**To:** design
**Subject:** kick-off, indoor security patrol robot

Firms that guard office buildings can't find enough night staff. They want a wheeled robot, without arms, that patrols the corridors by itself, maps them in three dimensions, streams video and returns to its charger. We plan 50 a year.

- **Size and mass:** at most 620 mm wide and long, 1,450 mm high and 75 kg. It shares lifts with people.
- **Travel:** at least 0.7 m/s, over ramps of 1 in 12 in both directions and sills of 8 mm. It stops from full speed within 0.4 m and doesn't tip, also down a ramp.
- **Duty:** six hours per charge at an average of 150 W, on a 25.6 V supply.
- **Sight:** video all round from at least 950 mm up; the map renewed every 0.5 s; feet and stair edges noticed ahead and behind.
- **Stopping by hand:** within reach from either flank, 800 to 1,100 mm up. One failed contact must not keep the robot running.
- **Dock (exists):** two round sprung contacts, 6 mm across, 30 mm apart, 108 mm above the floor. They reach 15 mm out of the dock's face and give 20 A at up to 29.2 V. The robot parks within 4 mm sideways and 10 mm in height.
- **Surroundings:** rooms of 5 to 35 °C. A 100 N knock from a trolley, 300 mm up, must not loosen a cover.
- **Service:** a technician reaches the electronics on site with hand tools.
- **Cost:** €16,000 to build each, and no more than €30,000 of tooling in all.

We are a small-batch builder of service machines. Two fitters assemble everything, and we can't pay for steel moulds.

The designer's answer:

**What the floor asks**

I size everything at 65 kg. On a ramp of 1 in 12 the weight pulls back with 638 N × 0.083 = 53 N. Accelerating at 0.5 m/s² takes 33 N, and rolling at 2% takes 13 N. That makes 99 N, or 6.2 N·m at each of two 250 mm wheels.

Two driven wheels on one axle let the robot turn on the spot in a lift. Four steered wheels would do that too, but they need steering motors as well. So it is two wheels with castors ahead and behind.

Fixed castors fail at the foot of a ramp. With swivels 174 mm ahead of the axle and 188 mm behind it, the front ones stand 14.5 mm up the slope, and the tyres hang 14.5 × 188/362 = 7.5 mm off the floor. Separate springs would cure that, but a tall body would then pitch on them and swing its sensors.

I put the front castors on a rocker carried by a nose arm, the rear one on a tail arm, and tie the arms with a link. They can only rise or fall together, so the castors follow a ramp but the body can't pitch on them. The link's cranks are 36 mm at the nose and 28 mm at the tail. Rubber buffers stop the tail arm 4.5° down and 4.4° up.

One spring presses both arms down: 24.3 N/mm, squeezed from 71.5 to 56 mm, so 376 N. By my estimate the tyres then bear about 335 N, and the climb needs a friction of 99/335 = 0.3. It needs somewhat more at the ramp's foot, where the arms rise and the spring takes load off the tyres. The link is loaded most when the robot tips forward until only the front castors bear it. With their wheels swung forward, 136 mm ahead of the nose arm's pivot, and an effective crank of 35 mm, that is 638 × 136/35 = 2.5 kN. Two 4 mm steel plates share it. They are bowed by 9 mm to pass under the motors, which brings them to about 95 MPa.

The arms are sawn aluminium bar and laser-cut steel plate, on three equal 12 mm pins in dry bushes. None of it needs a mould or grease.

**Wheels that don't lean on their gearboxes**

A hub motor is compact, but I want a brake that holds on a ramp with the power off. I buy 100 W gearmotors of 50:1 with a spring-applied brake: 13 N·m against the 6.2 needed, and 60 rpm, which is 0.785 m/s. Each is 148 mm long behind a flange 154 mm from the centre line, so the two just fit end to end.

The wheel sits on its own C45 axle in two 6004 bearings, 24 mm apart, with the tyre 24 mm outside the outer one. If the castors carry nothing, a wheel bears 320 N and that bearing 640 N. A sideways scrape of 160 N at the tread adds 160 × 125/24 = 830 N. The static rating is about 5 kN. The bearings share one milled 6061 housing with the gearbox's pilot. A dowel and a diamond pin place it on the 8 mm steel base plate, so spares fit without adjustment.

**A map every half second**

A single 3D scanner with this view is costly. Planar scanners on a turning head do the same work for less. At 50 rpm a turn takes 1.2 s, so one scanner would be too slow. Three of them, 120° apart with their axes 30° above level, renew the view every 0.4 s.

The head's spindle must be hollow for the leads, with a slip ring below, so the motor stands beside it and drives through a toothed belt, 20 to 80 teeth. The gearing could give 3.4 N·m. I limit the steady torque to 0.5 N·m and the peak to 3 N·m, which is 3 N and 18 N at the cap's 165 mm rim, so a hand can stop it. A magnetic ring on the spindle reads its angle directly.

**A frame inside, skins outside**

A load-bearing shell would save bars, but opening it for service would take the structure away. Four 20 mm square uprights carry two shelves and the head deck instead. With 80 N at the deck, 1,101 mm up, the worst cross-drilled section of an upright sees 15 MPa.

The tooling budget settles the covers. Steel moulds for panels this size would swallow it, so they are vacuum-formed ABS with a 3 mm skin, trimmed on a router. I give all four body panels the same outer form, raised camera brow included, so that one mould can serve them. The two waist halves are also alike. Small shaped pieces are printed in PA12, which needs no tool.

Sheet parts are laser-cut, and some are bent. Tabs on the shelves and the head deck meet the panels and carry their nuts. The side panels have six screws each. The front and rear ones have two each and tuck under the side panels with tongues.

**Power, stopping and leads**

Six hours at 150 W is 900 Wh. A 25.6 V, 40 Ah pack holds 1,024 Wh. At 8.2 kg it lies low, across the robot above the motors.

Both stop buttons feed a two-channel safety relay. The wheel driver first brakes at 1.5 m/s². In reverse it must keep to 0.35 m/s and brake at 0.7 m/s², so that the robot stands after 0.35/0.7 = 0.5 s. The computer must write each direction's pair to the driver, and set off only once the driver has confirmed it. The model has only the 1.5 m/s² so far. After 0.6 s, separate contacts drop two contactors in series and close the brakes, so one welded contact can't keep the drives live.

Motor cables stay low and rise through the waist deck. Above it, power climbs through the rear grommets of the shelves and most data through the front ones. The side panels' leads have spare loops, so a panel can stand 200 mm off while it is plugged in. Two 80 mm fans drive air up through the lower shelf, and it leaves round the loudspeaker in the rear panel.

**Building and opening it**

The linked arms and both drives are built on the bench and go onto the base plate first. Then come battery, posts, waist deck and uprights, the one-piece base cover from above, shelves and waist halves, head drive, panels, and last the scanner head. Two fitters can work on these groups side by side.

**Check against the brief**

The reverse braking above and the longer nose, bumper and larger pack asked for below aren't in the model that follows; all four hold up its release.

- Size: met, at about 552 × 563 × 1,295 mm of 620 × 620 × 1,450.
- Mass: met, 65 of 75 kg. The larger pack, longer nose, bumper and any ballast must share the 10 kg left.
- Speed: met, 0.785 m/s against 0.7.
- Ramp: torque met, 6.2 of 13 N·m; grip to be tested, above all at the foot and in reverse. The tail arm needs about 4.1° of its 4.4°, an estimate to be tested.
- Sills: to be tested. I expect the robot to need a short run-up.
- Stopping: 0.785²/(2 × 1.5) = 0.21 m plus reaction, to be tested, above all down a ramp. There the stop tips with about 52 N·m, and I estimate that the tail castor lifts at 63 or more. In reverse the front castors lift at about 47, or 41 before the castors have swung round, so it must go down ramps nose first. Where it has to back off one, the softer reverse braking, once set up, tips with 19 + 22 × 0.7 = 34 N·m, under the 41, and from 0.35 m/s it ends within the relay's 0.6 s.
- Six hours at 150 W: missed. Only a new, warm pack lasts that long, using 88% of it. The 12 V supply shuts off at 90%, so an aged or cold pack falls short. It needs a larger pack, sized for age and 5 °C, and a larger way out for it, as this one all but fills the arch.
- Map: met, 0.4 s of the 0.5 allowed.
- Video: height met at 1,083 mm, over the 950; overlap of the four cameras to be tested.
- Feet and stair edges: four floor sensors in the waist lights look for them, to be tested.
- Stop buttons: met, 978 mm up on both flanks, between 800 and 1,100. The single-fault behaviour is to be tested on each robot.
- Dock: met. The contact plates are 16 × 52 mm and lie 10 mm deep, within the 15 mm reach. Parked at its worst, a contact's edge comes 4 + 3 = 7 mm from a plate's middle sideways, of 8, and 10 + 3 = 13 mm in height, where the screw holes begin at 14. How warm the block gets at 20 A is to be tested.
- Heat and trolley knock: to be tested.
- Service: met for the electronics between waist and head, behind 16 hex-socket screws. The wheel driver, the 12 V converter, the inertial sensor and one sensor board sit lower, and the front waist half must come off as well; to be tested on site.
- Cost: not costed. The €16,000 each, the €30,000 of tooling and the two fitters' hours for 50 a year must all be worked out before release. Shared moulds, printed small parts, sawn bar and planar scanners serve it.

Three weak spots are my own trade-offs; the first two must go. A forward push of as little as 57 N at shoulder height lifts the tail castor, and about 80 N can overturn the robot against a sill, because the short nose leaves no room for castors further ahead. The nose must grow to take them forward, by what the bumper leaves of the 620 − 563 = 57 mm to spare. That adds 638 × 10/1,101 = 6 N per 10 mm to the 80 N, with ballast low by the axle if a push test still asks for it. The arms' travel, cranks, spring and link must then be worked out again. There is no touch bumper. One must go round the skirt and trip the safety relay, with the charging block moved out just past it, or the bumper would meet the dock first and stop the robot short of its contacts. Within 620 mm it can't give the 0.21 m of a full-speed stop, so the robot must also slow down near people; how far is to be worked out. And the one-piece base cover makes a battery change a workshop job: the wheels come off, and the pack slides out through an arch. As the pack holds its own protection board, and electronics are to be reached on site, I must ask the buyer whether that will do; it stays open until the answer is in.

design.py (build123d, millimetres) builds the pieces and their assembly, and ends with product, the parts list, where each made piece names the folder of its shop programs. Its other words: bodies: what moves as one, the first standing still; joins: how the copies of a body hold; joints: a tree, each at 0 in the pose drawn; stops: copies that meet at the end of a range; loops: pins that close a linkage; couples: gears, screws, belts and cables; rolls: how it runs on the floor; springs: their two ends; cables: drawn only; order: each copy with the way it comes from, and how far; show: about six seconds of the product at work; along: threaded on before the wire is fixed; yearly: how many are made in a year; spec: the ratings, loads, sizes and flows of such a product; drives: what moves each axis; unit: two parts of one bought reducer or screw. Part 1 of 4:

FILE: design.py
"""Indoor security patrol robot: two driven wheels, three castors and a turning head with three laser scanners.

The front faces -y. Covers are built about the robot's upright axis with heights from the floor;
an azimuth runs from the front toward +x.
"""

import math
from collections import namedtuple
from functools import cache

from build123d import *


UP = (Align.CENTER, Align.CENTER, Align.MIN)
DOWN = (Align.CENTER, Align.CENTER, Align.MAX)
SIDES = (1, -1)
PITCH = {3: 0.5, 4: 0.7, 5: 0.8, 6: 1, 8: 1.25}  # ISO 261 coarse threads
CLEAR = {3: 3.4, 4: 4.5, 5: 5.5, 6: 6.6, 8: 9}  # ISO 273 clearance holes
PILOT = {2.2: 1.7, 2.9: 2.3, 3.5: 2.8}  # for thread-forming screws in nylon
INSERT_D, INSERT_L = 5, 8  # M4 heat-set insert, drawn at the size of its hole, without the knurl that melts in
CLINCH_HOLE = 5.4  # M4 self-clinching nut
LEAD_IN = 0.5
SEAT_PRESS, JOURNAL_PRESS, SLIDE_FIT = 0.02, 0.01, 0.02  # on the diameter: N7 bore, k6 and g6 shafts
DIAMOND_PRESS, DIAMOND_PLAY = 0.02, 0.06  # of a diamond pin's s6 shank and of its nose, in H7 holes
DIAMOND_LAND, DIAMOND_WAIST = 0.2, 0.7  # the widths of its lands and over its ridges, in diameters

# ---- Body
HEIGHT = 1295
WALL = 3
SEAM = 1
BODY_R, BODY_WIDEST_Z, BODY_ARC = 234, 665, 1700
WAIST_Z, WAIST_ARC = 520, 370
SHOULDER_Z, SHOULDER_ARC, BODY_TOP = 1101, 30, 1116
NECK, NECK_CORNER, NECK_Z, NECK_BLEND = 140, 14, 299, 10
NECK_DRAFT = 1.2  # on the neck's flanks
SCREW_FROM_SEAM = 21
COVER_SCREW_Z = (535, 810, 1088)
COVER_HOLE = 5  # round M4, with room for the frame's scatter and the panel's growth in heat
CAMERA_Z, LAMP_Z, LENS_D = 1083, 1030, 28
BROW_D, BROW_RISE, BROW_FLARE, BROW_L = 37, 7, 30, 24  # each camera looks level out of a raised brow
PORT_AZIMUTH, PORT_D = 29, 38
LENS_T, LEDGE_DEPTH, LEDGE_T = 4, 4.2, 2.5
CAMERA_DEPTH, CAMERA_HOLES, RANGER_DEPTH, LAMP_DEPTH = 24, 33, 14, 14
VOICE_AZIMUTH, VOICE_Z, VOICE_HOLE, VOICE_PITCH = 12, 1001, 3, 6.5
CALL_Z, CALL_D = 972, 36
STOP_Z, STOP_SCOOP, STOP_DEPTH, STOP_TRAVEL = 978, (104, 46), 20, 4
STOP_FLOOR = 4
SIGN_Z, SIGN_H, SIGN_W_LOW, SIGN_W_HIGH, SIGN_CORNER = 857, 84, 276, 268, 6
MATRIX_SIZE, MATRIX_DEPTH = (248, 64), (8, 13)
SIGN_TRAY_W, SIGN_TRAY_T, SIGN_SCREW = 284, 2, (40, 26)  # its screws by azimuth and height
GRILLE_Z, GRILLE_D, GRILLE_SLOTS, GRILLE_PITCH, GRILLE_SLOT = 713, 128, 6, 20, 6
SPEAKER_DEPTH, SPEAKER_HOLES = 27, 63
LIGHT_TOP, LIGHT_LOW, LIGHT_W_TOP, LIGHT_W_LOW, LIGHT_DEPTH = 503, 459, 318, 276, 22
LIGHT_SCREW_Z, LIGHT_SCREW_AZIMUTHS = 511, (-36, -23, -8, 8, 23, 36)
LIGHT_TRAY_R, LIGHT_TRAY_T, LIGHT_TRAY_Z, LIGHT_TRAY_ARC = 174, 2, (462, 518), 114
LIGHT_PILLAR_D, LIGHT_PILLAR_Z, LIGHT_PILLAR_AZIMUTHS = 8, 512, (-41, -14, 14, 41)
STRIP_SIZE, STRIP_Z, STRIP_START, STRIP_BOOT = (150, 12, 2), 481, 4.5, (6, 8)
LIGHT_RAIL_R, LIGHT_RAIL_AZIMUTHS = 205, (-32, 0, 32)
KEY_SWITCH_Z, KEY_SWITCH_DEPTH, KEY_SWITCH_SEAT, KEY_SWITCH_BACK = 477, 20.5, (26, 6), -42  # in the recess of the rear waist light
KEY_SWITCH_FLATS, KEY_SWITCH_WAY = 14, 22  # its barrel has two flats
CONTROL_D, CONTROL_PLAY, CONTROL_NOTCH = 16, 0.2, (1.7, 17.9)  # IEC 60947-5-1 hole of 16.2, and the width and overall size of its key recess
TAB_AZIMUTH, TAB_R, TAB_SIZE = 28, 213, (40, 17, 12)
TAB_WAY = 7  # for a floor sensor's lead
CORNER_CAP_HALF, CORNER_CAP_TOP, CORNER_CAP_ROUND = 33, 346, 16
SONAR_X, SONAR_Z, SONAR_D = 113, 323, 20
TONGUE_Z = (930, 990)

# ---- Base cover
SKIRT_Z, SKIRT_X, FLANK_LEAN = 55, 237, 3
ARCH_Z, ARCH_R = 120, 145
VALLEY_RIBS, VALLEY_SET_BACK, KNUCKLE_BLEND = 4, 18, 8  # the valley in the nose leans back from a level knuckle
WHEEL_COVER_R, WHEEL_COVER_FACE_R, WHEEL_COVER_DEPTH, WHEEL_COVER_LOW = 156, 131, 38.5, 47
HOOD_W, HOOD_Y, HOOD_TOP, HOOD_EDGE, HOOD_BLEND = 92, 302, 157, 7, 3
DOCK_W, DOCK_TOP, DOCK_CORNER, DOCK_Y = 70, 143, 7, (281, 305)
CONTACT_SIZE, CONTACT_X, CONTACT_Z, CONTACT_Y, CONTACT_HOLES = (16, 52, 5), 15, 108, 290, 32
CHEEK_X, CHEEK_Y, CHEEK_TOP, CHEEK_WALL, CHEEK_FOOT = (26, 72), (222, 274), 138, 8, 12  # brace the charging block
CONTACT_WALL, TERMINAL_T, TERMINAL_REACH, TERMINAL_L = 4, 0.8, 8, 13


def flank(y, z):
    """A point of the base's leaning side wall."""
    return SKIRT_X - (z - SKIRT_Z) * math.tan(math.radians(FLANK_LEAN)), y, z


# Ribs of the right half from nose to tail: skirt (x, y), shoulder (x, y, z), its blend down and inward, neck foot (x, y, z)
BASE_RIBS = [
    ((0, -237), (0, -228, 205), 81, 60, (0, -141, 256)),
    ((35, -237), (35, -228, 205), 81, 60, (30, -141, 256)),
    ((62, -237), (62, -228, 205), 81, 60, (50, -141, 256)),
    ((71, -241), (71, -232, 209), 85, 64, (60, -141, 259)),
    ((76, -258), (76, -249, 222), 95, 78, (68, -141, 269)),
    ((85, -258), (85, -249, 223), 95, 78, (77, -141, 270)),
    ((93, -249), (93, -241, 220), 95, 76, (85, -141, 270)),
    ((115, -247), (115, -240, 220), 95, 76, (95, -141, 270)),
    ((160, -246), (160, -239, 220), 95, 76, (108, -141, 270)),
    ((200, -253), (195, -243, 216), 92, 76, (122, -141, 270)),
    ((226, -256), (218, -246, 204), 80, 65, (134, -141, 270)),
    ((234, -228), (225, -220, 212), 48, 44, (141, -134, 272)),
    ((SKIRT_X, -185), flank(-180, 240), 28, 28, (141, -120, 276)),
    ((SKIRT_X, -130), flank(-130, 267), 18, 18, (141, -95, 281)),
    ((SKIRT_X, -65), flank(-65, 285), 13, 13, (141, -50, 287)),
    ((SKIRT_X, 0), flank(0, 290), 12, 12, (141, 0, 289)),
    ((SKIRT_X, 65), flank(65, 282), 13, 13, (141, 50, 284)),
    ((SKIRT_X, 130), flank(130, 251), 16, 16, (141, 95, 269)),
    ((SKIRT_X, 172), flank(170, 226), 22, 22, (141, 120, 257)),
    ((211, 226), (202, 221, 205), 28, 28, (141, 131, 250)),
    ((187, 276), (179, 270, 187), 34, 34, (138, 138, 247)),
    ((172, 303), (166, 295, 182), 42, 42, (130, 141, 244)),
    ((138, 303), (136, 295, 186), 42, 42, (114, 141, 242)),
    ((100, 302), (100, 294, 186), 42, 42, (92, 141, 240)),
    ((82, 300), (82, 292, 186), 40, 40, (74, 141, 240)),
    ((68, 287), (68, 279, 191), 36, 36, (56, 141, 240)),
    ((35, 286), (35, 278, 191), 36, 36, (30, 141, 240)),
    ((0, 286), (0, 278, 191), 36, 36, (0, 141, 240)),
]

# ---- Chassis
PLATE_Z, PLATE_T = 59, 8
PLATE_TOP = PLATE_Z + PLATE_T
PLATE_HALF = [(41, -36), (41, -125), (82, -125), (110, -92), (185, -92), (213, -138), (229, -138), (229, -118), (215, -118),
              (215, 118), (229, 118), (229, 140), (205, 195), (160, 279)]
FOOT_SCREW, DOCK_SCREW = (220, 127), (49, 256)
BREAKER_AT, BREAKER_SIZE, BREAKER_HOLES = (122, 260), (44, 30, 42), 58  # a finger's length inside the tail's skirt, clear of all wheels
BAR = 20  # posts and uprights
POST_X, POST_Y, UPRIGHT = 70, 105, 80
DECK_Z, DECK_T, DECK_W = 280, 6, 262
DECK_TOP = DECK_Z + DECK_T
DECK_WAY, DECK_WAY_D = (25, 100), 25
FRAME_SCREWS = [(x, y) for y in (-122, 122) for x in (-100, 0, 100)]
FRAME_HOLE = 4.8  # ISO 273 coarse for M4, with room for the printed neck frame's scatter
SHELL_SCREW, SHELL_BLOCK = (123, 62), (24, 10)
SHEET = 3  # shelves, head deck and electronics panels
SHELF_Z, SHELF_R, SHELF_WAY, GROMMET_D = (WAIST_Z, 795), 212, (20, 135), 30
TIE_REACH, TIE_DROP, TIE_BUNDLE = 25, 12, 18.4
POWER_LEAD_D, P_CLIP_Z, P_CLIP_BAND, P_CLIP_REACH, P_CLIP_END = 7, 425, (10, 1.2), 11.5, 16.5  # on the uprights; they keep the power leads off the shell screws
COIL_AT, COIL_D, COIL_Z = (134, 56), 70, (1000, 920)  # the service loops of a side panel's lamp and camera
HEAD_DECK_Z, HEAD_DECK_R = 1101, 146
RING_TAB_W, RING_TAB_PAST = (18, 18, 15), 9  # by level
BRACKET_LEG, BRACKET_T, BRACKET_HOLE = 30, 5, 18
PANEL_SIZE, PANEL_Z, PANEL_SCREW_V = (190, 180), (420, 680), (-82, 64)  # drivers in the waist, power board behind the rear panel
# With the wheels off, tray, battery and strap slide out through a wheel arch as one drawer
BATTERY_SIZE, BATTERY_PLUG = (390, 156, 76), (160, 40)
TRAY_T, TRAY_HALF, TRAY_LIP, STRAP_W, STRAP_HOLE, PAD_T, PAD_SQUEEZE = 2, 217, 22, 84, 6, 6, 2
FAN_X, FAN_SIZE, FAN_T, FAN_HOLES, FAN_BORE = 160, 80, 25, 71.5, 76  # standard 80 mm fan
FAN_GUARD_T, FAN_SLOT_PITCH, FAN_SLOT = 1.6, 12.5, 9

# ---- Wheel drive, measured along the axle from the robot's middle
WHEEL_D, WHEEL_W, TRACK, RIM_D, TYRE_SHOULDER = 250, 40, 480, 226, 9
AXLE_Z = WHEEL_D / 2
GEARBOX_X, GEARBOX_PILOT, GEARBOX_PCD, GEARBOX_SHAFT, GEARBOX_KEY, GEAR_RATIO = 154, 40, 52, 14, 5, 50  # 60 mm planetary flange
GEARBOX_L, MOTOR_L, BRAKE_L, ENCODER_L = 56, 52, 25, 15
BEARING_BORE, BEARING_D, BEARING_W = 20, 42, 12  # 6004
BEARING_X = (186, 210)
SPACER_L = BEARING_X[1] - BEARING_X[0] - BEARING_W
END_FLOAT = 0.2  # the outer rings slide in an H7 seat, between its shoulder and the cap
HOUSING_L, HOUSING_W, HOUSING_TOP, HOUSING_THROAT, PILOT_DEPTH = 68, 80, 162, 37, 4
HOUSING_BOLT_X, HOUSING_DOWEL_X, HOUSING_BOLT_Y, TRAY_SCREW = (166, 200), 183, 28, (209, 31)
CAP_T, CAP_BORE = 3, 30
AXLE_X, AXLE_END, AXLE_HEAD_D, SOCKET_DEPTH = 158, 253.5, 26, 25
SOCKET_KEYWAY_TO, SOCKET_KEYWAY_L, SOCKET_RELIEF_D, SOCKET_RELIEF_W = 9.3, 20, 19.5, 4  # closed DIN 6885 keyway for the gearbox's key; it runs out in a groove
KEY_W, KEY_L, KEY_X, KEY_FLOOR, KEYWAY_TO = 6, 20, 240, 6.5, 12.8  # DIN 6885 A 6 x 6 x 20
HUB_D, HUB_NOSE_D, HUB_NOSE, HUB_END, WASHER_SEAT_D = 40, 25, (2, 6), 34, 30  # the keyway runs out through the nose as an open slot
WHEEL_WASHER_D, WHEEL_WASHER_BORE, WHEEL_WASHER_T = 23, 8.4, 4  # DIN 6340, hardened: it bridges the hub's bore under the end bolt
RIM_POCKET_D, RIM_WEB, RIM_WINDOWS, RIM_WINDOW_D, RIM_WINDOW_PCD = 208, 7, 6, 38, 130

# ---- Castors and their suspension
# The front castors ride on a rocker, the rocker on the nose arm. A link ties that arm to the tail arm, so that the two only rise and fall together:
# the castors follow a ramp's foot and crest, but the body can't pitch on them, and braking shifts load from tail to nose, not off the tyres.
CASTOR_D, CASTOR_W, CASTOR_H, CASTOR_TRAIL, CASTOR_PLATE, CASTOR_HOLES = 75, 25, 100, 24, (77, 67, 2.5), (61.5, 51.5)
CASTOR_X, CASTOR_Y, ROCKER_Y, ROCKER_L = 145, -174, -168, 370
ARM_W, ARM_T = 80, 25
PIVOT_Z = CASTOR_H + ARM_T / 2
TAIL_PIVOT_Y, TAIL_REACH, TAIL_ENDS, TAIL_WELL_D = 62, 126, (-20, 162), 144
TAIL_Y = TAIL_PIVOT_Y + TAIL_REACH
NOSE_PIVOT_Y, NOSE_PIVOT_Z, NOSE_HUB_L, NOSE_HUB_SCREW = -TAIL_PIVOT_Y, PLATE_TOP + ARM_T / 2, 44, (26, 14)
NOSE_HALF = [(26, -222), (60, -188), (60, -148), (38, -134), (38, NOSE_PIVOT_Y + NOSE_HUB_L / 2)]
NOSE_CRANK, TAIL_CRANK, EAR_RIM = 36, 28, 13  # the link's pins lie over the nose arm's pivot and under the tail arm's
LINK_T, LINK_W, LINK_EYE_D, LINK_BOW = 4, 15, 22, 9  # the link is bowed to pass under the wheel motors
PIN_D, BUSH_D, BUSH_L = 12, 14, 12  # ISO 3547 flanged bush
LUG_W, LUG_T, LUG_H, LUG_SCREWS, LUG_GAP = 40, 12, 60, 24, 1.2
LUG_OFFSET = ARM_W / 2 + LUG_GAP + LUG_T / 2
PIN_GRIP = 2 * LUG_OFFSET + LUG_T
LINK_GRIP = LUG_T + 2 * (LUG_GAP + LINK_T)
BUFFER_D, BUFFER_H, BUFFER_X, TAIL_BUFFER_Y, BRIDGE_BUFFER_X = 30, 30, 42, 101, 30
TAIL_BUFFER_SEAT = (33, 1.3)
BRIDGE_Z, BRIDGE_LEG, BRIDGE_T, BRIDGE_SCREW_Z = 162, 40, 6, 188
# 24.3 N/mm and 376 N as fitted: with the arms' own weight, the castors bear 305 N and the tyres 335 N. A ramp of 5 degrees takes 19 N m, and each m/s2 takes 22.
# The cranks favour the nose: the tail castor stays down to 73 N m (63 with the castors swung round), and braked tyres slide before that;
# the front castors stay down to 41 N m (47).
SPRING_Y, SPRING_D, SPRING_WIRE, SPRING_COILS, SPRING_FREE, SPRING_POCKET = 135, 26, 3.8, 8, 71.5, (29, 19)
SPRING_Z = CASTOR_H + ARM_T - SPRING_POCKET[1]
PEG_D, PEG_L = 17, 44

# ---- Head
CAP_LOW, CAP_MID, CAP_HIGH, CAP_WALL = (165, 1119), (143, 1195), (104, 1243), 2.5
DOME_ARC = 126
CAP_MOUTH_R, DOME_SNAP_ARC, DOME_SNAP_T, DOME_BARB, DOME_PLAY, DOME_PIP_R = 80, 24, 2, 0.8, 0.3, 4
HEAD_TURN = -8  # of the first scanner, from +x
SCANNER_R, SCANNER_Z, SCANNER_RISE = 134, 1191, 30
SCANNER_W, SCANNER_BASE, SCANNER_L, SCANNER_HOLES = 50, 30, 70, 40
SCANNER_PLAY = 2  # between each scanner and its pod
POD_FACE, POD_ROOT, POD_DEPTH, POD_DROP = (87, 77, 30), (134, 124, 52), 60, 8
# its drive
CARRIER_Z, CARRIER_T, CARRIER_R, CAP_SCREW_R = 1149, 6, 146, 136
CARRIER_TOP = CARRIER_Z + CARRIER_T
SEAT_T, SEAT_SCREW, SEAT_DOWEL, SEAT_HEEL = 4, (104, 16), (120, 20), 95
CARRIER_DOWEL_D, CARRIER_DOWEL_L = 3, 10
HEAD_BEARING = (40, 62, 12)  # 61908, with C3 clearance for its pressed rings
ENCODER_Z, ENCODER_D, ENCODER_H, ENCODER_BORE, ENCODER_GAP = 1037, 81.5, 18, 35, 0.25
RING_KEY_W, RING_KEY_L, RING_KEY_Z, RING_KEY_FLOOR = 4, 10, 1048, 15  # DIN 6885 A 4 x 4 x 10
READER_H, READER_SCREW = 14, (58, 14)
HEAD_HOUSING_D = ENCODER_D + 2 * ENCODER_GAP  # the reader's face bears on the housing, and that sets its gap
HEAD_HOUSING_L, HEAD_HOUSING_PCD, HEAD_SPACER_L, HEAD_THROAT = 53, 72, 20, 57
SPINDLE_LOW, SPINDLE_BORE, SPINDLE_COLLAR, SPINDLE_SPIGOT, SPINDLE_PCD = 1026, 20, (46, 4), 24, 32
SPINDLE_THREAD, SPINDLE_PITCH, LOCK_NUT_D, LOCK_NUT_H = 12, 1.5, 51, 9
SET_FLAT_W, SET_FLAT_L, SET_FLAT_Z, SET_FLAT_R = 6, 8, 1110, 19  # for the pulley's set screw
DRIVE_PIN_R, DRIVE_PIN_D, DRIVE_PIN_OUT = 13, 3, 3  # turns the slip ring's rotor
HANGER_W, HANGER_L, HANGER_HOLE = 40, HEAD_DECK_Z - ENCODER_Z - READER_H, 5
SLIP_TAB_R, STAY_L = 52, 80
SLIP_TAB_Z = HEAD_DECK_Z - STAY_L
BELT_PITCH, BELT_W, BELT_TEETH, PINION_TEETH, PULLEY_TEETH, BELT_CENTRES = 3, 9, 100, 20, 80, 69  # HTD 3M
PULLEY_HUB_L, PULLEY_FLANGE, PULLEY_FACE = 7.5, 1.2, 10.3
PULLEY_Z = HEAD_DECK_Z + SPINDLE_COLLAR[1]
HEAD_MOTOR_PCD, HEAD_MOTOR_BOSS, HEAD_MOTOR_L, BELT_TAKE_UP = 35, 22, 90, 2

# ---- Circuit boards
BOARD_T, STANDOFF_L, PLUG_H = 1.6, 10, 8
LAMP_BOARD, LAMP_HOLES = (44, 24), 36
POWER_BOARD = (140, 130)
POWER_HOLES = [(x, y) for x in (-65, 0, 65) for y in (-60, 44)] + [(-29, -3)]
POWER_PLUGS = {"battery": (-28, -50), "charge": (32, -57), "contactors": (-14, -15), "drives": (-42, -15), "converter": (61, 22), "waist": (62, 0),
               "key": (62, -22), "pack": (62, -42), "safety": (-60, 22), "right coil": (-10, 2), "left coil": (6, 2),
               "right brake": (-61, -31), "left brake": (-61, -45), "regulator": (41, -25), "quick stop": (12, -58),
               "channel 1": (-48, 14), "channel 2": (-33, 14), "brake contact": (-60, -11),
               **{name: (-60 + 15 * k, 57) for k, name in enumerate(
                   ("right stop", "head driver", "scanners", "amplifier", "computer", "chest", "switch", "router", "left stop"))}}
SOCKET_PEG_D, SOCKET_PEG = 3, (8, -3)  # the two pegs of the contactors' Mega-Fit socket
IO_BOARD, IO_HOLES, WAIST_IO_Y = (110, 84), (70, 72), 18
IO_PLUGS = {**{(kind, sx, sy): (48 * sx, y * sy) for kind, y in (("lamp", 6.5), ("floor", 19.5), ("range", 32.5)) for sx in SIDES for sy in SIDES},
            **{(kind, sx, sy): (12 * sx, 35 * sy) for kind, sy in (("aux", -1), ("bus", 1)) for sx in SIDES}}

# ---- Places
HALF_TURN = [Rot(0, 0, 0), Rot(0, 0, 180)]
QUARTERS = (0, 180, 90, 270)  # front, back, +x, -x
PANEL_AT = [turn * Pos(0, -UPRIGHT - BAR / 2, z) * Rot(90, 0, 0) for turn, z in zip(HALF_TURN, PANEL_Z)]
SHELF_TOP = [Pos(0, 0, z + SHEET) for z in SHELF_Z]

# Bought electronics: size, screws, plugs as (face, place on it), where each stands on its plate, and its screws' distance from its sides
Module = namedtuple("Module", "size screws plugs at inset", defaults=[7])
WHEEL_DRIVER = Module((110, 80, 28), 4, [*[("-y", s * u) for s in SIDES for u in (39, 11)], ("+x", 0), ("-x", 16), ("-x", -16)], Pos(0, -30))
CONVERTER = Module((90, 50, 24), 2, [("-x", 0)], Pos(0, 52))
INERTIAL = Module((36, 30, 14), 2, [("top", (0, 0))], Pos(0, -46))
COMPUTER = Module((190, 120, 60), 4, [("-y", -45), ("-y", -15), ("-y", 15), ("-y", 45), ("+y", 0)], Pos(0, 0))
SWITCH = Module((110, 44, 26), 2, [("top", (u, v)) for v in (-11, 11) for u in (-42, -21, 0, 21, 42)], Pos(0, -80))
ROUTER = Module((100, 70, 28), 2, [("top", (-30, -20)), ("top", (30, -20))], Pos(-145, 0) * Rot(0, 0, 90))
HEAD_DRIVER = Module((90, 50, 22), 2, [("top", (u, 0)) for u in (-33, -11, 11, 33)], Pos(140, 0) * Rot(0, 0, 90))
AMPLIFIER = Module((90, 44, 20), 2, [("top", (u, 0)) for u in (-34, -17, 0, 17, 34)], Pos(0, 80))
REGULATOR = Module((60, 36, 22), 2, [("top", (18, 0))], Rot(0, 0, 60) * Pos(0, 176))
SAFETY_RELAY = Module((100, 45, 90), 2, [("top", spot) for spot in ((42, 8), (24, -12), (6, -12), (42, -12))], Pos(0, 177), inset=17.5)
CONTACTORS = [Module((40, 40, 52), 2, [("top", (11, 9)), ("top", (-11, 9)), ("top", (0, -10))], Pos(s * 78, 135)) for s in SIDES]


# ---- Patterns and holes


def corners(half_x, half_y):
    return [(sx * half_x, sy * half_y) for sy in SIDES for sx in SIDES]


def circle_of(diameter, count, start=0):
    turns = [math.radians(start + 360 * k / count) for k in range(count)]
    return [(diameter / 2 * math.cos(a), diameter / 2 * math.sin(a)) for a in turns]


def way(place):
    return place.z_axis.direction


def module_holes(module):
    x, y = module.size[0] / 2 + 6, module.size[1] / 2 - module.inset
    return corners(x, y) if module.screws == 4 else [(x, y), (-x, -y)]


def module_spots(*modules):
    return [tuple((m.at * Pos(*spot)).position)[:2] for m in modules for spot in module_holes(m)]


# A hole starts at "at" and runs along that place's -z; depth is that of its full diameter.
Bore = namedtuple("Bore", "kind d depth at")


def bores(kind, d, depth, face, spots=((0, 0),)):
    """Drilled, reamed or tapped holes at spots of a face."""
    return [Bore(kind, d, depth, face * Pos(*spot)) for spot in spots]


def drill_for(bore):
    """Diameter and depth of the drill that starts a hole."""
    if bore.kind == "tap":
        return round(bore.d - PITCH[bore.d], 1), bore.depth + 3 * PITCH[bore.d]
    return (bore.d - 0.2, bore.depth) if bore.kind == "ream" else (bore.d, bore.depth)


def sink(places, d, depth):
    """A flat-bottomed hole under each place, in the part being built."""
    with Locations(*places):
        Cylinder(d / 2, depth, align=DOWN, mode=Mode.SUBTRACT)


def boss(places, d, depth):
    with Locations(*places):
        Cylinder(d / 2, depth, align=DOWN)


def drill(holes):
    """Cuts a table of holes in the part being built."""
    for kind, d, depth in dict.fromkeys(hole[:3] for hole in holes):
        alike = [hole for hole in holes if hole[:3] == (kind, d, depth)]
        mouths = [hole.at for hole in alike]
        sink(mouths, d, depth)
        if kind == "tap":
            sink(mouths, *drill_for(alike[0]))
        if kind == "ream":
            with Locations(*mouths):
                Cone(d / 2, d / 2 + LEAD_IN, LEAD_IN, align=DOWN, mode=Mode.SUBTRACT)


def turned(profile):
    """The solid of a closed (radius, z) outline about z."""
    with BuildPart() as part:
        with BuildSketch(Plane.XZ):
            with BuildLine():
                Polyline(*profile, close=True)
            make_face()
        revolve(axis=Axis.Z)
    return part.part


def ring(outer, inner, length, edge=0):
    with BuildPart() as part:
        with BuildSketch():
            Circle(outer / 2)
            Circle(inner / 2, mode=Mode.SUBTRACT)
        extrude(amount=length)
        if edge:
            chamfer(part.edges().filter_by(GeomType.CIRCLE), edge)
    return part.part


def bent(middle_line, thickness):
    """The section of a sheet along its middle line, with inside radii of one thickness."""
    with BuildSketch() as section:
        with BuildLine():
            FilletPolyline(*middle_line, radius=1.5 * thickness)
        trace(line_width=thickness)
    return section.sketch


# ---- The body's surface: three tangent arcs, turned about z


def body_arc(z):
    """Centre (r, z) and radius of the arc that holds at this height."""
    centre = BODY_R - BODY_ARC
    if WAIST_Z <= z <= SHOULDER_Z:
        return centre, BODY_WIDEST_Z, BODY_ARC
    joint, radius = (WAIST_Z, WAIST_ARC) if z < WAIST_Z else (SHOULDER_Z, SHOULDER_ARC)
    lean = math.asin((joint - BODY_WIDEST_Z) / BODY_ARC)
    return centre + (BODY_ARC - radius) * math.cos(lean), BODY_WIDEST_Z + (BODY_ARC - radius) * math.sin(lean), radius


def body_radius(z, depth=0):
    r, level, radius = body_arc(z)
    return r + math.sqrt((radius - depth) ** 2 - (z - level) ** 2)


def body_lean(z):
    _, level, radius = body_arc(z)
    return math.degrees(math.asin((z - level) / radius))


def on_body(azimuth, z, depth=0):
    """A place at a depth under the skin, with its z outward and its y up."""
    return Rot(0, 0, azimuth) * Pos(0, -body_radius(z), z) * Rot(90 - body_lean(z), 0, 0) * Pos(0, 0, -depth)


@cache
def body(low, high, depth=0):
    """All that lies deeper than depth under the skin, between two heights."""
    levels = [low, *[z for z in (WAIST_Z, SHOULDER_Z) if low < z < high], high]
    with BuildPart() as part:
        with BuildSketch(Plane.YZ):
            with BuildLine():
                for a, b in zip(levels, levels[1:]):
                    ThreePointArc(*[(body_radius(z, depth), z) for z in (a, (a + b) / 2, b)])
                Polyline((body_radius(high, depth), high), (0, high), (0, low), (body_radius(low, depth), low))
            make_face()
        revolve(axis=Axis.Z)
    return part.part


CAMERA_AT = Pos(0, -round(body_radius(CAMERA_Z)) - BROW_RISE, CAMERA_Z) * Rot(90, 0, 0)


def brow(depth=0):
    flare = math.radians(BROW_FLARE)
    face, root = [BROW_D / 2 + back * math.tan(flare) - depth / math.cos(flare) for back in (depth, BROW_L)]
    with BuildPart() as part:
        with Locations(CAMERA_AT * top(-depth)):
            Cone(root, face, BROW_L - depth, align=DOWN)
        fillet(part.faces().sort_by(Axis.Y)[0].edges(), WALL + 1 - depth)
    return part.part


@cache
def chest(depth=0):
    """The body above the waist, with one camera's brow."""
    with BuildPart() as part:
        add(body(WAIST_Z + SEAM / 2, BODY_TOP, depth))
        add(brow(depth))
    return part.part


def forward(outline, depth=None):
    """An outline (x, z) drawn out through the front of the body; with a depth, only from there outward."""
    span = outline.bounding_box()
    with BuildPart() as part:
        with BuildSketch(Plane.XZ.offset(BAR)):
            add(outline)
        extrude(amount=BODY_R)
        if depth:
            add(body(span.min.Y - 1, span.max.Y + 1, depth), mode=Mode.SUBTRACT)
    return part.part


def patch(width, low, high, corner=4):
    with BuildSketch() as outline:
        with Locations((0, (low + high) / 2)):
            RectangleRounded(width, high - low, corner)
    return outline.sketch


def sign_outline(grow=0):
    low, high = SIGN_Z - SIGN_H / 2, SIGN_Z + SIGN_H / 2
    with BuildSketch() as outline:
        Polygon((-SIGN_W_LOW / 2, low), (SIGN_W_LOW / 2, low), (SIGN_W_HIGH / 2, high), (-SIGN_W_HIGH / 2, high), align=None)
        fillet(outline.vertices(), SIGN_CORNER)
        if grow:
            offset(amount=grow)
    return outline.sketch


def light_outline(grow=0):
    with BuildSketch() as outline:
        Polygon((-LIGHT_W_LOW / 2, LIGHT_LOW), (LIGHT_W_LOW / 2, LIGHT_LOW), (LIGHT_W_TOP / 2, LIGHT_TOP), (-LIGHT_W_TOP / 2, LIGHT_TOP), align=None)
        fillet(outline.vertices().group_by(Axis.Y)[0], 50)
        fillet(outline.vertices().group_by(Axis.Y)[-1], 8)
        if grow:
            offset(amount=grow)
    return outline.sketch


def scoop_outline(grow=0):
    with BuildSketch() as outline:
        with Locations((0, STOP_Z)):
            SlotOverall(STOP_SCOOP[0] + 2 * grow, STOP_SCOOP[1] + 2 * grow)
    return outline.sketch


def slots_in_circle(x, y, d, pitch, width):
    with BuildSketch() as outline:
        for k in range(GRILLE_SLOTS):
            rise = (k - (GRILLE_SLOTS - 1) / 2) * pitch
            with Locations((x, y + rise)):
                SlotOverall(round(2 * math.sqrt((d / 2) ** 2 - rise ** 2)), width)
    return outline.sketch


def grille_outline():
    return slots_in_circle(0, GRILLE_Z, GRILLE_D, GRILLE_PITCH, GRILLE_SLOT)


def corner_outline(grow=0):
    """A corner cap, seen along the neck's diagonal."""
    return patch(2 * (CORNER_CAP_HALF + grow), NECK_Z - 2 * CORNER_CAP_ROUND, CORNER_CAP_TOP + grow, CORNER_CAP_ROUND + grow)


def neck_half_width(y):
    return NECK - abs(y) * math.tan(math.radians(NECK_DRAFT))


def neck_outline(depth=0):
    """The neck's front half, with its flanks run on to the back."""
    y, draft = NECK - depth, NECK - neck_half_width(NECK - depth)
    with BuildSketch() as outline:
        Polygon((y - draft, -y), (y + draft, y), (-y - draft, y), (draft - y, -y), align=None)
        fillet(outline.vertices(), max(NECK_CORNER - depth, WALL))
    return outline.sketch


@cache
def waist(depth=0):
    """The bowl under the panels, blended into the square neck."""
    low, high = NECK_Z - BAR, WAIST_Z + 2 * BAR
    with BuildPart() as part:
        add(body(NECK_Z, high, depth))
        with BuildSketch(Plane.XY.offset(low)):
            add(neck_outline(depth))
        extrude(amount=NECK)
        crease = [e for e in part.edges() if NECK_Z < e.bounding_box().min.Z and e.bounding_box().max.Z < low + NECK]
        fillet(crease, NECK_BLEND + depth)
    return part.part


# ---- The base's surface: rings blended over its ribs, and lofted


def blend(points, t):
    """The uniform cubic B-spline over these points, at t."""
    k = min(int(t), len(points) - 4)
    t -= k
    weights = ((1 - t) ** 3, 3 * t ** 3 - 6 * t * t + 4, -3 * t ** 3 + 3 * t * t + 3 * t + 1, t ** 3)
    return tuple(sum(p[i] * w for p, w in zip(points[k:k + 4], weights)) / 6 for i in range(3))


def base_ribs():
    half = []
    for k, (skirt, shoulder, down, inward, (x, y, z)) in enumerate(BASE_RIBS):
        skirt, shoulder = Vector(*skirt, SKIRT_Z), Vector(shoulder)
        knuckle, hem = [shoulder + (skirt - shoulder).normalized() * (down + n * KNUCKLE_BLEND) for n in (1, 2)]
        shoulder += (0, VALLEY_SET_BACK * (k < VALLEY_RIBS), 0)
        top = Vector(x * neck_half_width(y) / (NECK + 1), y * NECK / (NECK + 1), NECK_Z)
        spread = 1 + (NECK_Z - z) * math.tan(math.radians(FLANK_LEAN)) / NECK
        foot = Vector(top.X * spread, top.Y * spread, z)
        wall, crown = shoulder + (knuckle - shoulder).normalized() * down, shoulder + (foot - shoulder).normalized() * inward
        apron, collar = foot + (shoulder - foot).normalized() * 9, foot + (top - foot).normalized() * min(9, (NECK_Z - z) / 2)
        half.append([tuple(p) for p in (skirt * 2 - hem, skirt, hem, knuckle, wall, shoulder, crown, apron, foot, collar, top, top * 2 - collar)])
    ribs = half + [[(-x, y, z) for x, y, z in rib] for rib in half[-2:0:-1]]
    return ribs[len(half) - 2:] + ribs[:len(half) + 1]


@cache
def base(depth=0):
    """All that lies deeper than depth under the base's skin, with the hood over the charging block."""
    ribs, rings = base_ribs(), []
    count, steps = 2 * (len(ribs) - 3), 4 * (len(ribs[0]) - 3)
    ends = {**{-k: SKIRT_Z - 4 - 20 * k for k in range(3)}, **{steps + k: NECK_Z + 0.5 + 2 * k for k in range(5)}}  # level rings at both ends
    for j in range(min(ends), max(ends) + 1):
        row, above = [[blend(rib, min(max(j, 0), steps) / 4 + ahead) for rib in ribs] for ahead in (0, 0.01)]
        points = []
        for i in range(count):
            p = Vector(blend(row, i / 2))
            rise = Vector(blend(above, i / 2)) - p
            q = p - (Vector(blend(row, i / 2 + 0.01)) - p).cross(rise).normalized() * depth
            points.append(q + rise * ((ends[j] - q.Z) / rise.Z) if j in ends else q)
        rings.append(Wire([Edge.make_spline(points, periodic=True, parameters=list(range(count + 1)))]))
    with BuildPart() as hood:
        for z in (SKIRT_Z - BAR, HOOD_TOP - depth):
            less = depth + (z - SKIRT_Z) * math.tan(math.radians(FLANK_LEAN))
            with BuildSketch(Plane.XY.offset(z)):
                with Locations((0, HOOD_Y - HOOD_W / 2)):
                    Rectangle(HOOD_W - 2 * less, HOOD_W - 2 * less)
        loft()
        fillet(hood.edges().filter_by_position(Axis.Z, SKIRT_Z + 1, HOOD_TOP + 1), HOOD_EDGE - depth)
    with BuildPart() as part:
        add(Solid.make_loft(rings))
        add(hood.part)
        with Locations(top(SKIRT_Z - 3 * depth)):  # a deeper skin runs on past the rims
            Box(3 * BODY_R, 3 * BODY_R, NECK_Z - SKIRT_Z + 4 * depth, align=UP, mode=Mode.INTERSECT)
    return part.part


def hood_crease(skin):
    return [e for e in skin.edges() if DOCK_TOP < e.bounding_box().max.Z < HOOD_TOP + 1 and e.center().Y > BODY_R]


def dock_outline(grow=0):
    return patch(DOCK_W + 2 * grow, 0, DOCK_TOP + grow, DOCK_CORNER + grow)


def cover_screws(level, azimuths):
    """The places of the two screws that each of these panels has at a level."""
    z = COVER_SCREW_Z[level]
    return [on_body(a, z) for a in tab_azimuths(level, azimuths)]


def tab_azimuths(level, azimuths):
    reach = 45 - math.degrees(SCREW_FROM_SEAM / body_radius(COVER_SCREW_Z[level]))
    return [a + s * reach for a in azimuths for s in SIDES]


def face_x(x):
    """A face that looks along +x or -x; its spots are (y, z) on the first and (-y, z) on the second."""
    return Pos(x, 0, 0) * Rot(0, 0, math.copysign(90, x)) * Rot(90, 0, 0)


def face_y(y):
    """A face that looks along -y, with spots (x, z)."""
    return Pos(0, y, 0) * Rot(90, 0, 0)


def top(z):
    return Pos(0, 0, z)


def under(z):
    """A face that looks down, with spots (-x, y)."""
    return Pos(0, 0, z) * Rot(0, 180, 0)


# ---- Hole tables
VOICE_SPOTS = [(VOICE_PITCH * (i + j / 2), VOICE_PITCH * j * math.sqrt(3) / 2) for i in range(-2, 3) for j in range(-2, 3) if abs(i + j) < 3]
THROUGH_SKIN = 2 * WALL
LENS_BORES = [Bore("drill", LENS_D, THROUGH_SKIN, at) for at in (CAMERA_AT, on_body(0, LAMP_Z))]
REAR_PANEL_BORES = LENS_BORES + [Bore("drill", COVER_HOLE, THROUGH_SKIN, at) for at in cover_screws(0, [0])]
SIDE_PANEL_BORES = LENS_BORES + [Bore("drill", COVER_HOLE, THROUGH_SKIN, at) for level in range(3) for at in cover_screws(level, [0])]
FRONT_PANEL_BORES = (REAR_PANEL_BORES + bores("drill", CALL_D + 1, THROUGH_SKIN, on_body(0, CALL_Z))
                     + [Bore("drill", PORT_D, THROUGH_SKIN, on_body(s * PORT_AZIMUTH, CAMERA_Z)) for s in SIDES]
                     + [hole for s in SIDES for hole in bores("drill", VOICE_HOLE, THROUGH_SKIN, on_body(s * VOICE_AZIMUTH, VOICE_Z), VOICE_SPOTS)])
ARCH_AT = Pos(*flank(0, ARCH_Z)) * Rot(0, 90 - FLANK_LEAN, 0)
ARCH_BORES = [Bore("drill", 2 * ARCH_R, 2 * BAR, turn * ARCH_AT * Rot(0, 2 * FLANK_LEAN, 0) * top(BAR)) for turn in HALF_TURN]  # square to the other flank
WAIST_SHELL_BORES = [Bore("drill", 2.6, THROUGH_SKIN, on_body(a, LIGHT_SCREW_Z)) for a in LIGHT_SCREW_AZIMUTHS]

HOUSING_BOLTS = [(s * x, y) for s in SIDES for x in HOUSING_BOLT_X for y in (HOUSING_BOLT_Y, -HOUSING_BOLT_Y)]
HOUSING_DOWELS = [(s * HOUSING_DOWEL_X, y) for s in SIDES for y in (HOUSING_BOLT_Y, -HOUSING_BOLT_Y)]
LUG_AT = ([Pos(0, ROCKER_Y + s * LUG_OFFSET, PLATE_TOP) for s in SIDES]
          + [Pos(s * LUG_OFFSET, y, PLATE_TOP) * Rot(0, 0, 90) for y in (TAIL_PIVOT_Y, NOSE_PIVOT_Y) for s in SIDES])
LUG_SPOTS = [tuple((at * Pos(s * LUG_SCREWS / 2, 0)).position)[:2] for at in LUG_AT for s in SIDES]
EAR_SPOTS = [(0, s * LUG_SCREWS / 2) for s in SIDES]
BUFFER_SPOTS = [(BUFFER_X, ROCKER_Y), (-BUFFER_X, ROCKER_Y), (0, TAIL_BUFFER_Y)]
BRIDGE_BUFFER_SPOTS = [(s * BRIDGE_BUFFER_X, SPRING_Y + 2) for s in SIDES]
BREAKER_SPOTS = [(BREAKER_AT[0] + s * BREAKER_HOLES / 2, BREAKER_AT[1]) for s in SIDES]
DOCK_SPOTS = [(s * DOCK_SCREW[0], DOCK_SCREW[1]) for s in SIDES]
FOOT_SPOTS = [(sx * FOOT_SCREW[0], sy * FOOT_SCREW[1]) for sx in SIDES for sy in SIDES]
PLATE_BORES = (bores("ream", 6, PLATE_T + 2, top(PLATE_T), HOUSING_DOWELS) + bores("tap", 8, PLATE_T + 3, top(PLATE_T), BUFFER_SPOTS[2:])
               + bores("tap", 6, PLATE_T + 2, top(PLATE_T), DOCK_SPOTS) + bores("tap", 4, PLATE_T + 2, top(PLATE_T), BREAKER_SPOTS)
               + bores("drill", CLEAR[6], PLATE_T + 2, top(PLATE_T), LUG_SPOTS[4:]) + bores("drill", CLEAR[4], PLATE_T + 2, top(PLATE_T), FOOT_SPOTS))
NOSE_BORES = (bores("tap", 8, PLATE_T + 3, top(PLATE_T), BUFFER_SPOTS[:2]) + bores("drill", CLEAR[6], PLATE_T + 2, top(PLATE_T), LUG_SPOTS[:4])
              + bores("drill", CLEAR[6], PLATE_T + 2, Pos(0, NOSE_PIVOT_Y, PLATE_T), corners(*NOSE_HUB_SCREW) + EAR_SPOTS))
HOUSING_BORES = (bores("tap", 8, 17, face_x(AXLE_Z - PLATE_TOP), [(s * HOUSING_BOLT_Y, x - GEARBOX_X) for s in SIDES for x in HOUSING_BOLT_X])
                 + bores("ream", 6, 11, face_x(AXLE_Z - PLATE_TOP), [(s * HOUSING_BOLT_Y, HOUSING_DOWEL_X - GEARBOX_X) for s in SIDES])
                 + bores("tap", 5, 14, face_x(AXLE_Z - HOUSING_TOP), [(s * TRAY_SCREW[1], TRAY_SCREW[0] - GEARBOX_X) for s in SIDES]))
CASTOR_SPOTS = corners(CASTOR_HOLES[0] / 2, CASTOR_HOLES[1] / 2)
ROCKER_BORES = (bores("ream", BUSH_D, ARM_W + 2, face_y(-ARM_W / 2))
                + bores("tap", 8, ARM_T + 3, top(ARM_T / 2), [(s * CASTOR_X + x, CASTOR_Y - ROCKER_Y + y) for s in SIDES for x, y in CASTOR_SPOTS]))
ARM_ROOT_BORES = bores("ream", BUSH_D, ARM_W + 2, face_x(ARM_W / 2)) + bores("drill", CLEAR[6], ARM_T + 3, top(ARM_T / 2), EAR_SPOTS)
TAIL_BORES = ARM_ROOT_BORES + bores("tap", 8, ARM_T + 3, top(ARM_T / 2), [(x, TAIL_REACH + y) for x, y in CASTOR_SPOTS])
NOSE_HUB_BORES = ARM_ROOT_BORES + bores("tap", 6, 16, under(-ARM_T / 2), corners(*NOSE_HUB_SCREW))
# Lugs carry a pin and ears a bush: the eye's diameter, its height over the foot, and the whole height
LUGS = {"Pivot lug": (PIN_D, PIVOT_Z - PLATE_TOP, LUG_H), "Nose lug": (PIN_D, NOSE_PIVOT_Z - PLATE_TOP, ARM_T),
        **{name: (BUSH_D, crank - ARM_T / 2, crank - ARM_T / 2 + EAR_RIM) for name, crank in (("Nose ear", NOSE_CRANK), ("Tail ear", TAIL_CRANK))}}
LUG_BORES = {name: bores("ream", d, LUG_T + 2, face_y(-LUG_T / 2), [(0, eye)]) + bores("tap", 6, 17, under(0), [(s * LUG_SCREWS / 2, 0) for s in SIDES])
             for name, (d, eye, _) in LUGS.items()}
LINK_PINS = [Pos(0, y, z) * Rot(0, 90, 0) for y, z in ((NOSE_PIVOT_Y, NOSE_PIVOT_Z + NOSE_CRANK), (TAIL_PIVOT_Y, PIVOT_Z - TAIL_CRANK))]
LINK_RUN = LINK_PINS[1].position - LINK_PINS[0].position
LINK_EYES = [(0, 0), (LINK_RUN.length, 0)]
LINK_BORES = bores("ream", PIN_D, LINK_T + 2, top(LINK_T), LINK_EYES)
POST_L, UPRIGHT_L = DECK_Z - PLATE_TOP, HEAD_DECK_Z - DECK_TOP
POST_BORES = (bores("tap", 8, 17, top(POST_L)) + bores("tap", 8, 17, under(0))
              + bores("tap", 6, BAR + 2, face_y(-BAR / 2), [(0, BRIDGE_SCREW_Z - PLATE_TOP)]))
UPRIGHT_BORES = (bores("tap", 8, 20, top(UPRIGHT_L)) + bores("tap", 8, 20, under(0))
                 + bores("tap", 5, BAR + 2, face_x(BAR / 2), [(0, z - BRACKET_HOLE - DECK_TOP) for z in SHELF_Z])
                 + bores("tap", 3, 8, face_x(BAR / 2), [(0, P_CLIP_Z - DECK_TOP)])
                 + bores("tap", 5, BAR + 2, face_y(-BAR / 2), [(0, z + v - DECK_TOP) for z in PANEL_Z for v in PANEL_SCREW_V]))
BRACKET_BORES = (bores("tap", 5, BRACKET_T + 2, top(BRACKET_T), [(BRACKET_HOLE, 0)])
                 + bores("drill", CLEAR[5], BRACKET_T + 2, face_x(BRACKET_T), [(0, BRACKET_HOLE)]))
BRIDGE_Y = POST_Y + BAR / 2
BRIDGE_BORES = (bores("drill", CLEAR[6], BRIDGE_T + 2, top(BRIDGE_T), [(0, SPRING_Y - BRIDGE_Y)])
                + bores("tap", 8, BRIDGE_T + 3, under(0), [(x, y - BRIDGE_Y) for x, y in BRIDGE_BUFFER_SPOTS])
                + bores("drill", CLEAR[6], BRIDGE_T + 2, face_y(0), [(s * POST_X, BRIDGE_SCREW_Z - BRIDGE_Z) for s in SIDES]))
IO_SPOTS = corners(IO_HOLES[0] / 2, IO_HOLES[1] / 2)

DECK_TIE_SPOTS, SHELF_TIE_SPOTS = [corners(x, y - TIE_REACH) for x, y in (DECK_WAY, SHELF_WAY)]
DECK_BORES = (bores("tap", 4, DECK_T + 2, top(DECK_T), FRAME_SCREWS + corners(*SHELL_SCREW))
              + bores("tap", 3, DECK_T + 2, top(DECK_T), [(x, y + WAIST_IO_Y) for x, y in IO_SPOTS] + module_spots(INERTIAL) + DECK_TIE_SPOTS))
THROUGH_SHEET = SHEET + 2
PANEL_BORES = bores("tap", 3, THROUGH_SHEET, top(SHEET), module_spots(WHEEL_DRIVER, CONVERTER) + POWER_HOLES)
FAN_SPOTS = [(s * FAN_X + x, y) for s in SIDES for x, y in corners(FAN_HOLES / 2, FAN_HOLES / 2)]
RAIL_SPOTS = [tuple((turn * Rot(0, 0, a) * Pos(0, -LIGHT_RAIL_R)).position)[:2] for turn in HALF_TURN for a in LIGHT_RAIL_AZIMUTHS]
RING_Z = (*SHELF_Z, HEAD_DECK_Z)
RING_PANELS = (QUARTERS, QUARTERS[2:], QUARTERS)  # the panels that lie on each ring's tabs
SCREWED_PANELS = (QUARTERS, QUARTERS[2:], QUARTERS[2:])
TAB_BORES = [[Bore("drill", CLINCH_HOLE, THROUGH_SHEET, top(-RING_Z[level]) * at * top(-WALL)) for at in cover_screws(level, SCREWED_PANELS[level])]
             for level in range(3)]
LOWER_SHELF_BORES = TAB_BORES[0] + bores("tap", 3, THROUGH_SHEET, top(SHEET), module_spots(COMPUTER, REGULATOR, SAFETY_RELAY, *CONTACTORS) + FAN_SPOTS)
UPPER_SHELF_BORES = TAB_BORES[1] + bores("tap", 3, THROUGH_SHEET, top(SHEET), module_spots(SWITCH, ROUTER, HEAD_DRIVER, AMPLIFIER) + IO_SPOTS + SHELF_TIE_SPOTS)
HEAD_SCREWS, HEAD_DOWELS = circle_of(HEAD_HOUSING_PCD, 4, 45), circle_of(HEAD_HOUSING_PCD, 2, 90)
HEAD_MOTOR_SPOTS = [(BELT_CENTRES + x, y) for x, y in circle_of(HEAD_MOTOR_PCD, 4, 45)]
HANGER_SPOTS = [(-READER_SCREW[0], s * READER_SCREW[1]) for s in SIDES]
HANGER_BORES = [hole for d, face in ((4, top(HANGER_L)), (3, under(0))) for hole in bores("tap", d, 10, face, [(0, y) for _, y in HANGER_SPOTS])]
STAY_SPOT = (0, -SLIP_TAB_R)
HEAD_DECK_BORES = TAB_BORES[2] + bores("ream", 4, THROUGH_SHEET, under(0), HEAD_DOWELS)
HEAD_HOUSING_BORES = bores("tap", 4, 11, top(HEAD_HOUSING_L), HEAD_SCREWS) + bores("ream", 4, 8, top(HEAD_HOUSING_L), HEAD_DOWELS)
SPINDLE_L = CARRIER_Z - SPINDLE_LOW
SPINDLE_SPOTS, SPINDLE_DOWEL = circle_of(SPINDLE_PCD, 6, 30), circle_of(SPINDLE_PCD, 1)
SPINDLE_BORES = (bores("tap", 3, 9, top(SPINDLE_L), SPINDLE_SPOTS) + bores("ream", CARRIER_DOWEL_D, 7, top(SPINDLE_L), SPINDLE_DOWEL)
                 + bores("ream", DRIVE_PIN_D, 8, under(0), [(0, DRIVE_PIN_R)]))
THIRDS = [Rot(0, 0, a) for a in (0, 120, 240)]
SEAT_SPOTS, SEAT_DOWELS = [[tuple((turn * Pos(x, s * y)).position)[:2] for turn in THIRDS for s in SIDES] for x, y in (SEAT_SCREW, SEAT_DOWEL)]
CARRIER_BORES = (bores("drill", CLEAR[3], CARRIER_T + 2, top(CARRIER_T), SPINDLE_SPOTS) + bores("drill", CLEAR[4], CARRIER_T + 2, top(CARRIER_T), SEAT_SPOTS)
                 + bores("drill", 4, CARRIER_T + 2, top(CARRIER_T), circle_of(2 * CAP_SCREW_R, 3, 60)) + bores("ream", SPINDLE_SPIGOT, CARRIER_T + 2, under(0))
                 + bores("ream", CARRIER_DOWEL_D, CARRIER_T + 2, top(CARRIER_T), SPINDLE_DOWEL + SEAT_DOWELS))
POD_AT = Pos(SCANNER_R, 0, SCANNER_Z) * Rot(0, 90 - SCANNER_RISE, 0)
SCANNER_AT = POD_AT * top(-SCANNER_PLAY)
SEAT_AT = Pos(SEAT_HEEL, 0, CARRIER_TOP)
SEAT_BORES = [hole for kind, d, (x, y) in (("tap", 4, SEAT_SCREW), ("ream", CARRIER_DOWEL_D, SEAT_DOWEL))
              for hole in bores(kind, d, SEAT_T + 2, under(0), [(SEAT_HEEL - x, s * y) for s in SIDES])]
CONTACT_BORES = bores("tap", 4, CONTACT_SIZE[2] + 2, top(CONTACT_SIZE[2]), [(0, s * CONTACT_HOLES / 2) for s in SIDES])


# ---- Covers


def make_base_cover():
    with BuildPart() as cover:
        add(base())
        add(base(WALL), mode=Mode.SUBTRACT)
        drill(ARCH_BORES)
        with BuildSketch(Plane.XZ.offset(-DOCK_Y[1])):
            add(dock_outline(SEAM))
        extrude(amount=DOCK_W, mode=Mode.SUBTRACT)
        for skin, depth in ((-1, 0), (-2, WALL)):
            fillet(hood_crease(cover.faces().sort_by(SortBy.AREA)[skin]), HOOD_BLEND + depth)
    return cover.part


def make_wheel_cover():
    lip, deep = ARCH_R - SEAM, WHEEL_COVER_DEPTH
    slope = (WHEEL_COVER_R - WHEEL_COVER_FACE_R) / deep
    inside = WHEEL_COVER_R - CAP_WALL * math.hypot(1, slope)
    with BuildPart() as dish:
        with BuildSketch(Plane.XZ) as section:
            Polygon((0, deep), (0, deep - CAP_WALL), (inside - slope * (deep - CAP_WALL), deep - CAP_WALL), (inside - slope * CAP_WALL, CAP_WALL),
                    (lip - CAP_WALL, CAP_WALL), (lip - CAP_WALL, -5), (lip - 1, -5), (lip, -4), (lip, 0),  # a spigot in the arch
                    (WHEEL_COVER_R, 0), (WHEEL_COVER_FACE_R, deep), align=None)
            for height, radius in ((deep, 9), (deep - CAP_WALL, 9 - CAP_WALL)):
                fillet([v for v in section.vertices() if abs(v.Y - height) < 0.01 and v.X > 1], radius)
        revolve(axis=Axis.Z)
    with BuildPart() as cover:
        feet = [Pos(x, y, PLATE_TOP) for x, y in FOOT_SPOTS[:2]]
        with Locations(*[at * Pos(5.5, 3 * s) for at, s in zip(feet, SIDES)]):
            Box(25, 22, 12, align=UP)
        with Locations(ARCH_AT):
            Cylinder(lip - 1.2, 2 * deep, mode=Mode.INTERSECT)
        add(ARCH_AT * top(0.3) * dish.part)
        split(bisect_by=Plane.XY.offset(WHEEL_COVER_LOW))
        sink([at * under(0) for at in feet], INSERT_D, INSERT_L + 1.5)
    return cover.part


def make_waist_shell():
    with BuildPart() as shell:
        add(waist())
        add(waist(WALL), mode=Mode.SUBTRACT)
        with Locations((0, -SEAM / 2, NECK_Z + SEAM)):
            Box(3 * BODY_R, 2 * BODY_R, WAIST_Z - NECK_Z - 1.5 * SEAM, align=(Align.CENTER, Align.MAX, Align.MIN), mode=Mode.INTERSECT)
        add(forward(light_outline()), mode=Mode.SUBTRACT)
        for s in SIDES:
            add(Rot(0, 0, 45 * s) * forward(corner_outline()), mode=Mode.SUBTRACT)
        drill(WAIST_SHELL_BORES)
    return shell.part


SONAR_AT = [Pos(s * SONAR_X, -NECK, SONAR_Z) * Rot(90, 0, 0) for s in SIDES]


@cache
def make_right_corner_cap():
    with BuildPart() as lap:  # bonded behind the shell
        add(Rot(0, 0, 45) * forward(corner_outline(6)))
        add(waist(WALL + 0.1), mode=Mode.INTERSECT)
    with BuildPart() as cap:
        add(Rot(0, 0, 45) * forward(corner_outline(-0.7)))
        add(waist(), mode=Mode.INTERSECT)
        add(lap.part)
        add(waist(WALL + 2), mode=Mode.SUBTRACT)
        split(bisect_by=Plane.XY.offset(NECK_Z + SEAM))
        sink([SONAR_AT[0] * top(1)], SONAR_D + 0.2, 9)
    return cap.part


def make_left_corner_cap():
    with BuildPart() as cap:
        mirror(make_right_corner_cap(), about=Plane.YZ)
    return cap.part


def body_panel(openings, holes):
    """A quarter of the body between the diagonal seams."""
    apex, far = SEAM / math.sqrt(2), 2 * BODY_R
    with BuildPart() as panel:
        add(chest())
        add(chest(WALL), mode=Mode.SUBTRACT)
        with BuildSketch():
            Polygon((0, -apex), (-far, -far - apex), (far, -far - apex), align=None)
        extrude(amount=HEIGHT, mode=Mode.INTERSECT)
        for outline in openings:
            add(forward(outline), mode=Mode.SUBTRACT)
        drill(holes)
    return panel.part


def make_front_panel():
    return body_panel([sign_outline()], FRONT_PANEL_BORES)


def make_rear_panel():
    return body_panel([sign_outline(), grille_outline()], REAR_PANEL_BORES)


def make_side_panel():
    return body_panel([scoop_outline()], SIDE_PANEL_BORES)


def make_sign_window():
    with BuildPart() as window:
        add(forward(sign_outline(-SEAM / 2), WALL))
        add(body(WAIST_Z, SHOULDER_Z), mode=Mode.INTERSECT)
    return window.part


SIGN_SCREWS = [on_body(a, SIGN_Z + rise) * under(-MATRIX_DEPTH[1] - SIGN_TRAY_T) for a, rise in corners(*SIGN_SCREW)]


def make_sign_frame():  # bonded behind the panel; carries the window
    with BuildPart() as frame:
        add(forward(sign_outline(7), WALL + 2.5))
        add(forward(sign_outline(-1.5), MATRIX_DEPTH[1] + 1))
        boss(SIGN_SCREWS, 8, MATRIX_DEPTH[1])
        add(forward(sign_outline(-4)), mode=Mode.SUBTRACT)
        add(body(WAIST_Z, SHOULDER_Z, MATRIX_DEPTH[1]), mode=Mode.SUBTRACT)
        add(body(WAIST_Z, SHOULDER_Z, WALL), mode=Mode.INTERSECT)
        sink(SIGN_SCREWS, PILOT[2.9], 10.5)
    return frame.part


def make_sign_tray():  # carries the LED matrix, and unscrews from the frame with it
    with BuildPart() as tray:
        add(forward(patch(SIGN_TRAY_W, SIGN_Z - SIGN_H / 2, SIGN_Z + SIGN_H / 2), MATRIX_DEPTH[1] + SIGN_TRAY_T))
        add(body(WAIST_Z, SHOULDER_Z, MATRIX_DEPTH[1]), mode=Mode.INTERSECT)
        add(forward(patch(24, SIGN_Z - 10, SIGN_Z + 10)), mode=Mode.SUBTRACT)
        sink([at * top(1) for at in SIGN_SCREWS], CLEAR[3], SIGN_TRAY_T + 2)
    return tray.part


def on_light_tray(azimuth, z):
    """A place on the lit face of the tray behind a waist light, with its z inward."""
    return Rot(0, 0, azimuth) * Pos(0, -LIGHT_TRAY_R, z) * Rot(-90, 0, 0)


LIGHT_PILLARS = [on_light_tray(a, LIGHT_PILLAR_Z) for a in LIGHT_PILLAR_AZIMUTHS]
STRIP_ARC = math.degrees(STRIP_SIZE[0] / LIGHT_TRAY_R)
STRIP_AT = [Rot(0, 0, s * (STRIP_START + STRIP_ARC / 2)) * level(STRIP_Z) for s, level in zip(SIDES, (top, under))]
STRIP_BOOT_AT = on_light_tray(STRIP_ARC / 2 - 2, 0) * top(STRIP_BOOT[1])
TAB_AT = [Rot(0, 0, s * TAB_AZIMUTH) * Pos(0, -TAB_R, LIGHT_TOP) for s in SIDES]
TAB_WAYS = [at * top(-TAB_SIZE[2] / 2) * Rot(90, 0, 0) for at in TAB_AT]
KEY_SEAT_AT = on_body(0, KEY_SWITCH_Z, KEY_SWITCH_DEPTH)


def screw_pair(place, apart):
    """Two screws that go outward from behind a board."""
    return [place * Pos(s * apart / 2, 0) * under(0) for s in SIDES]
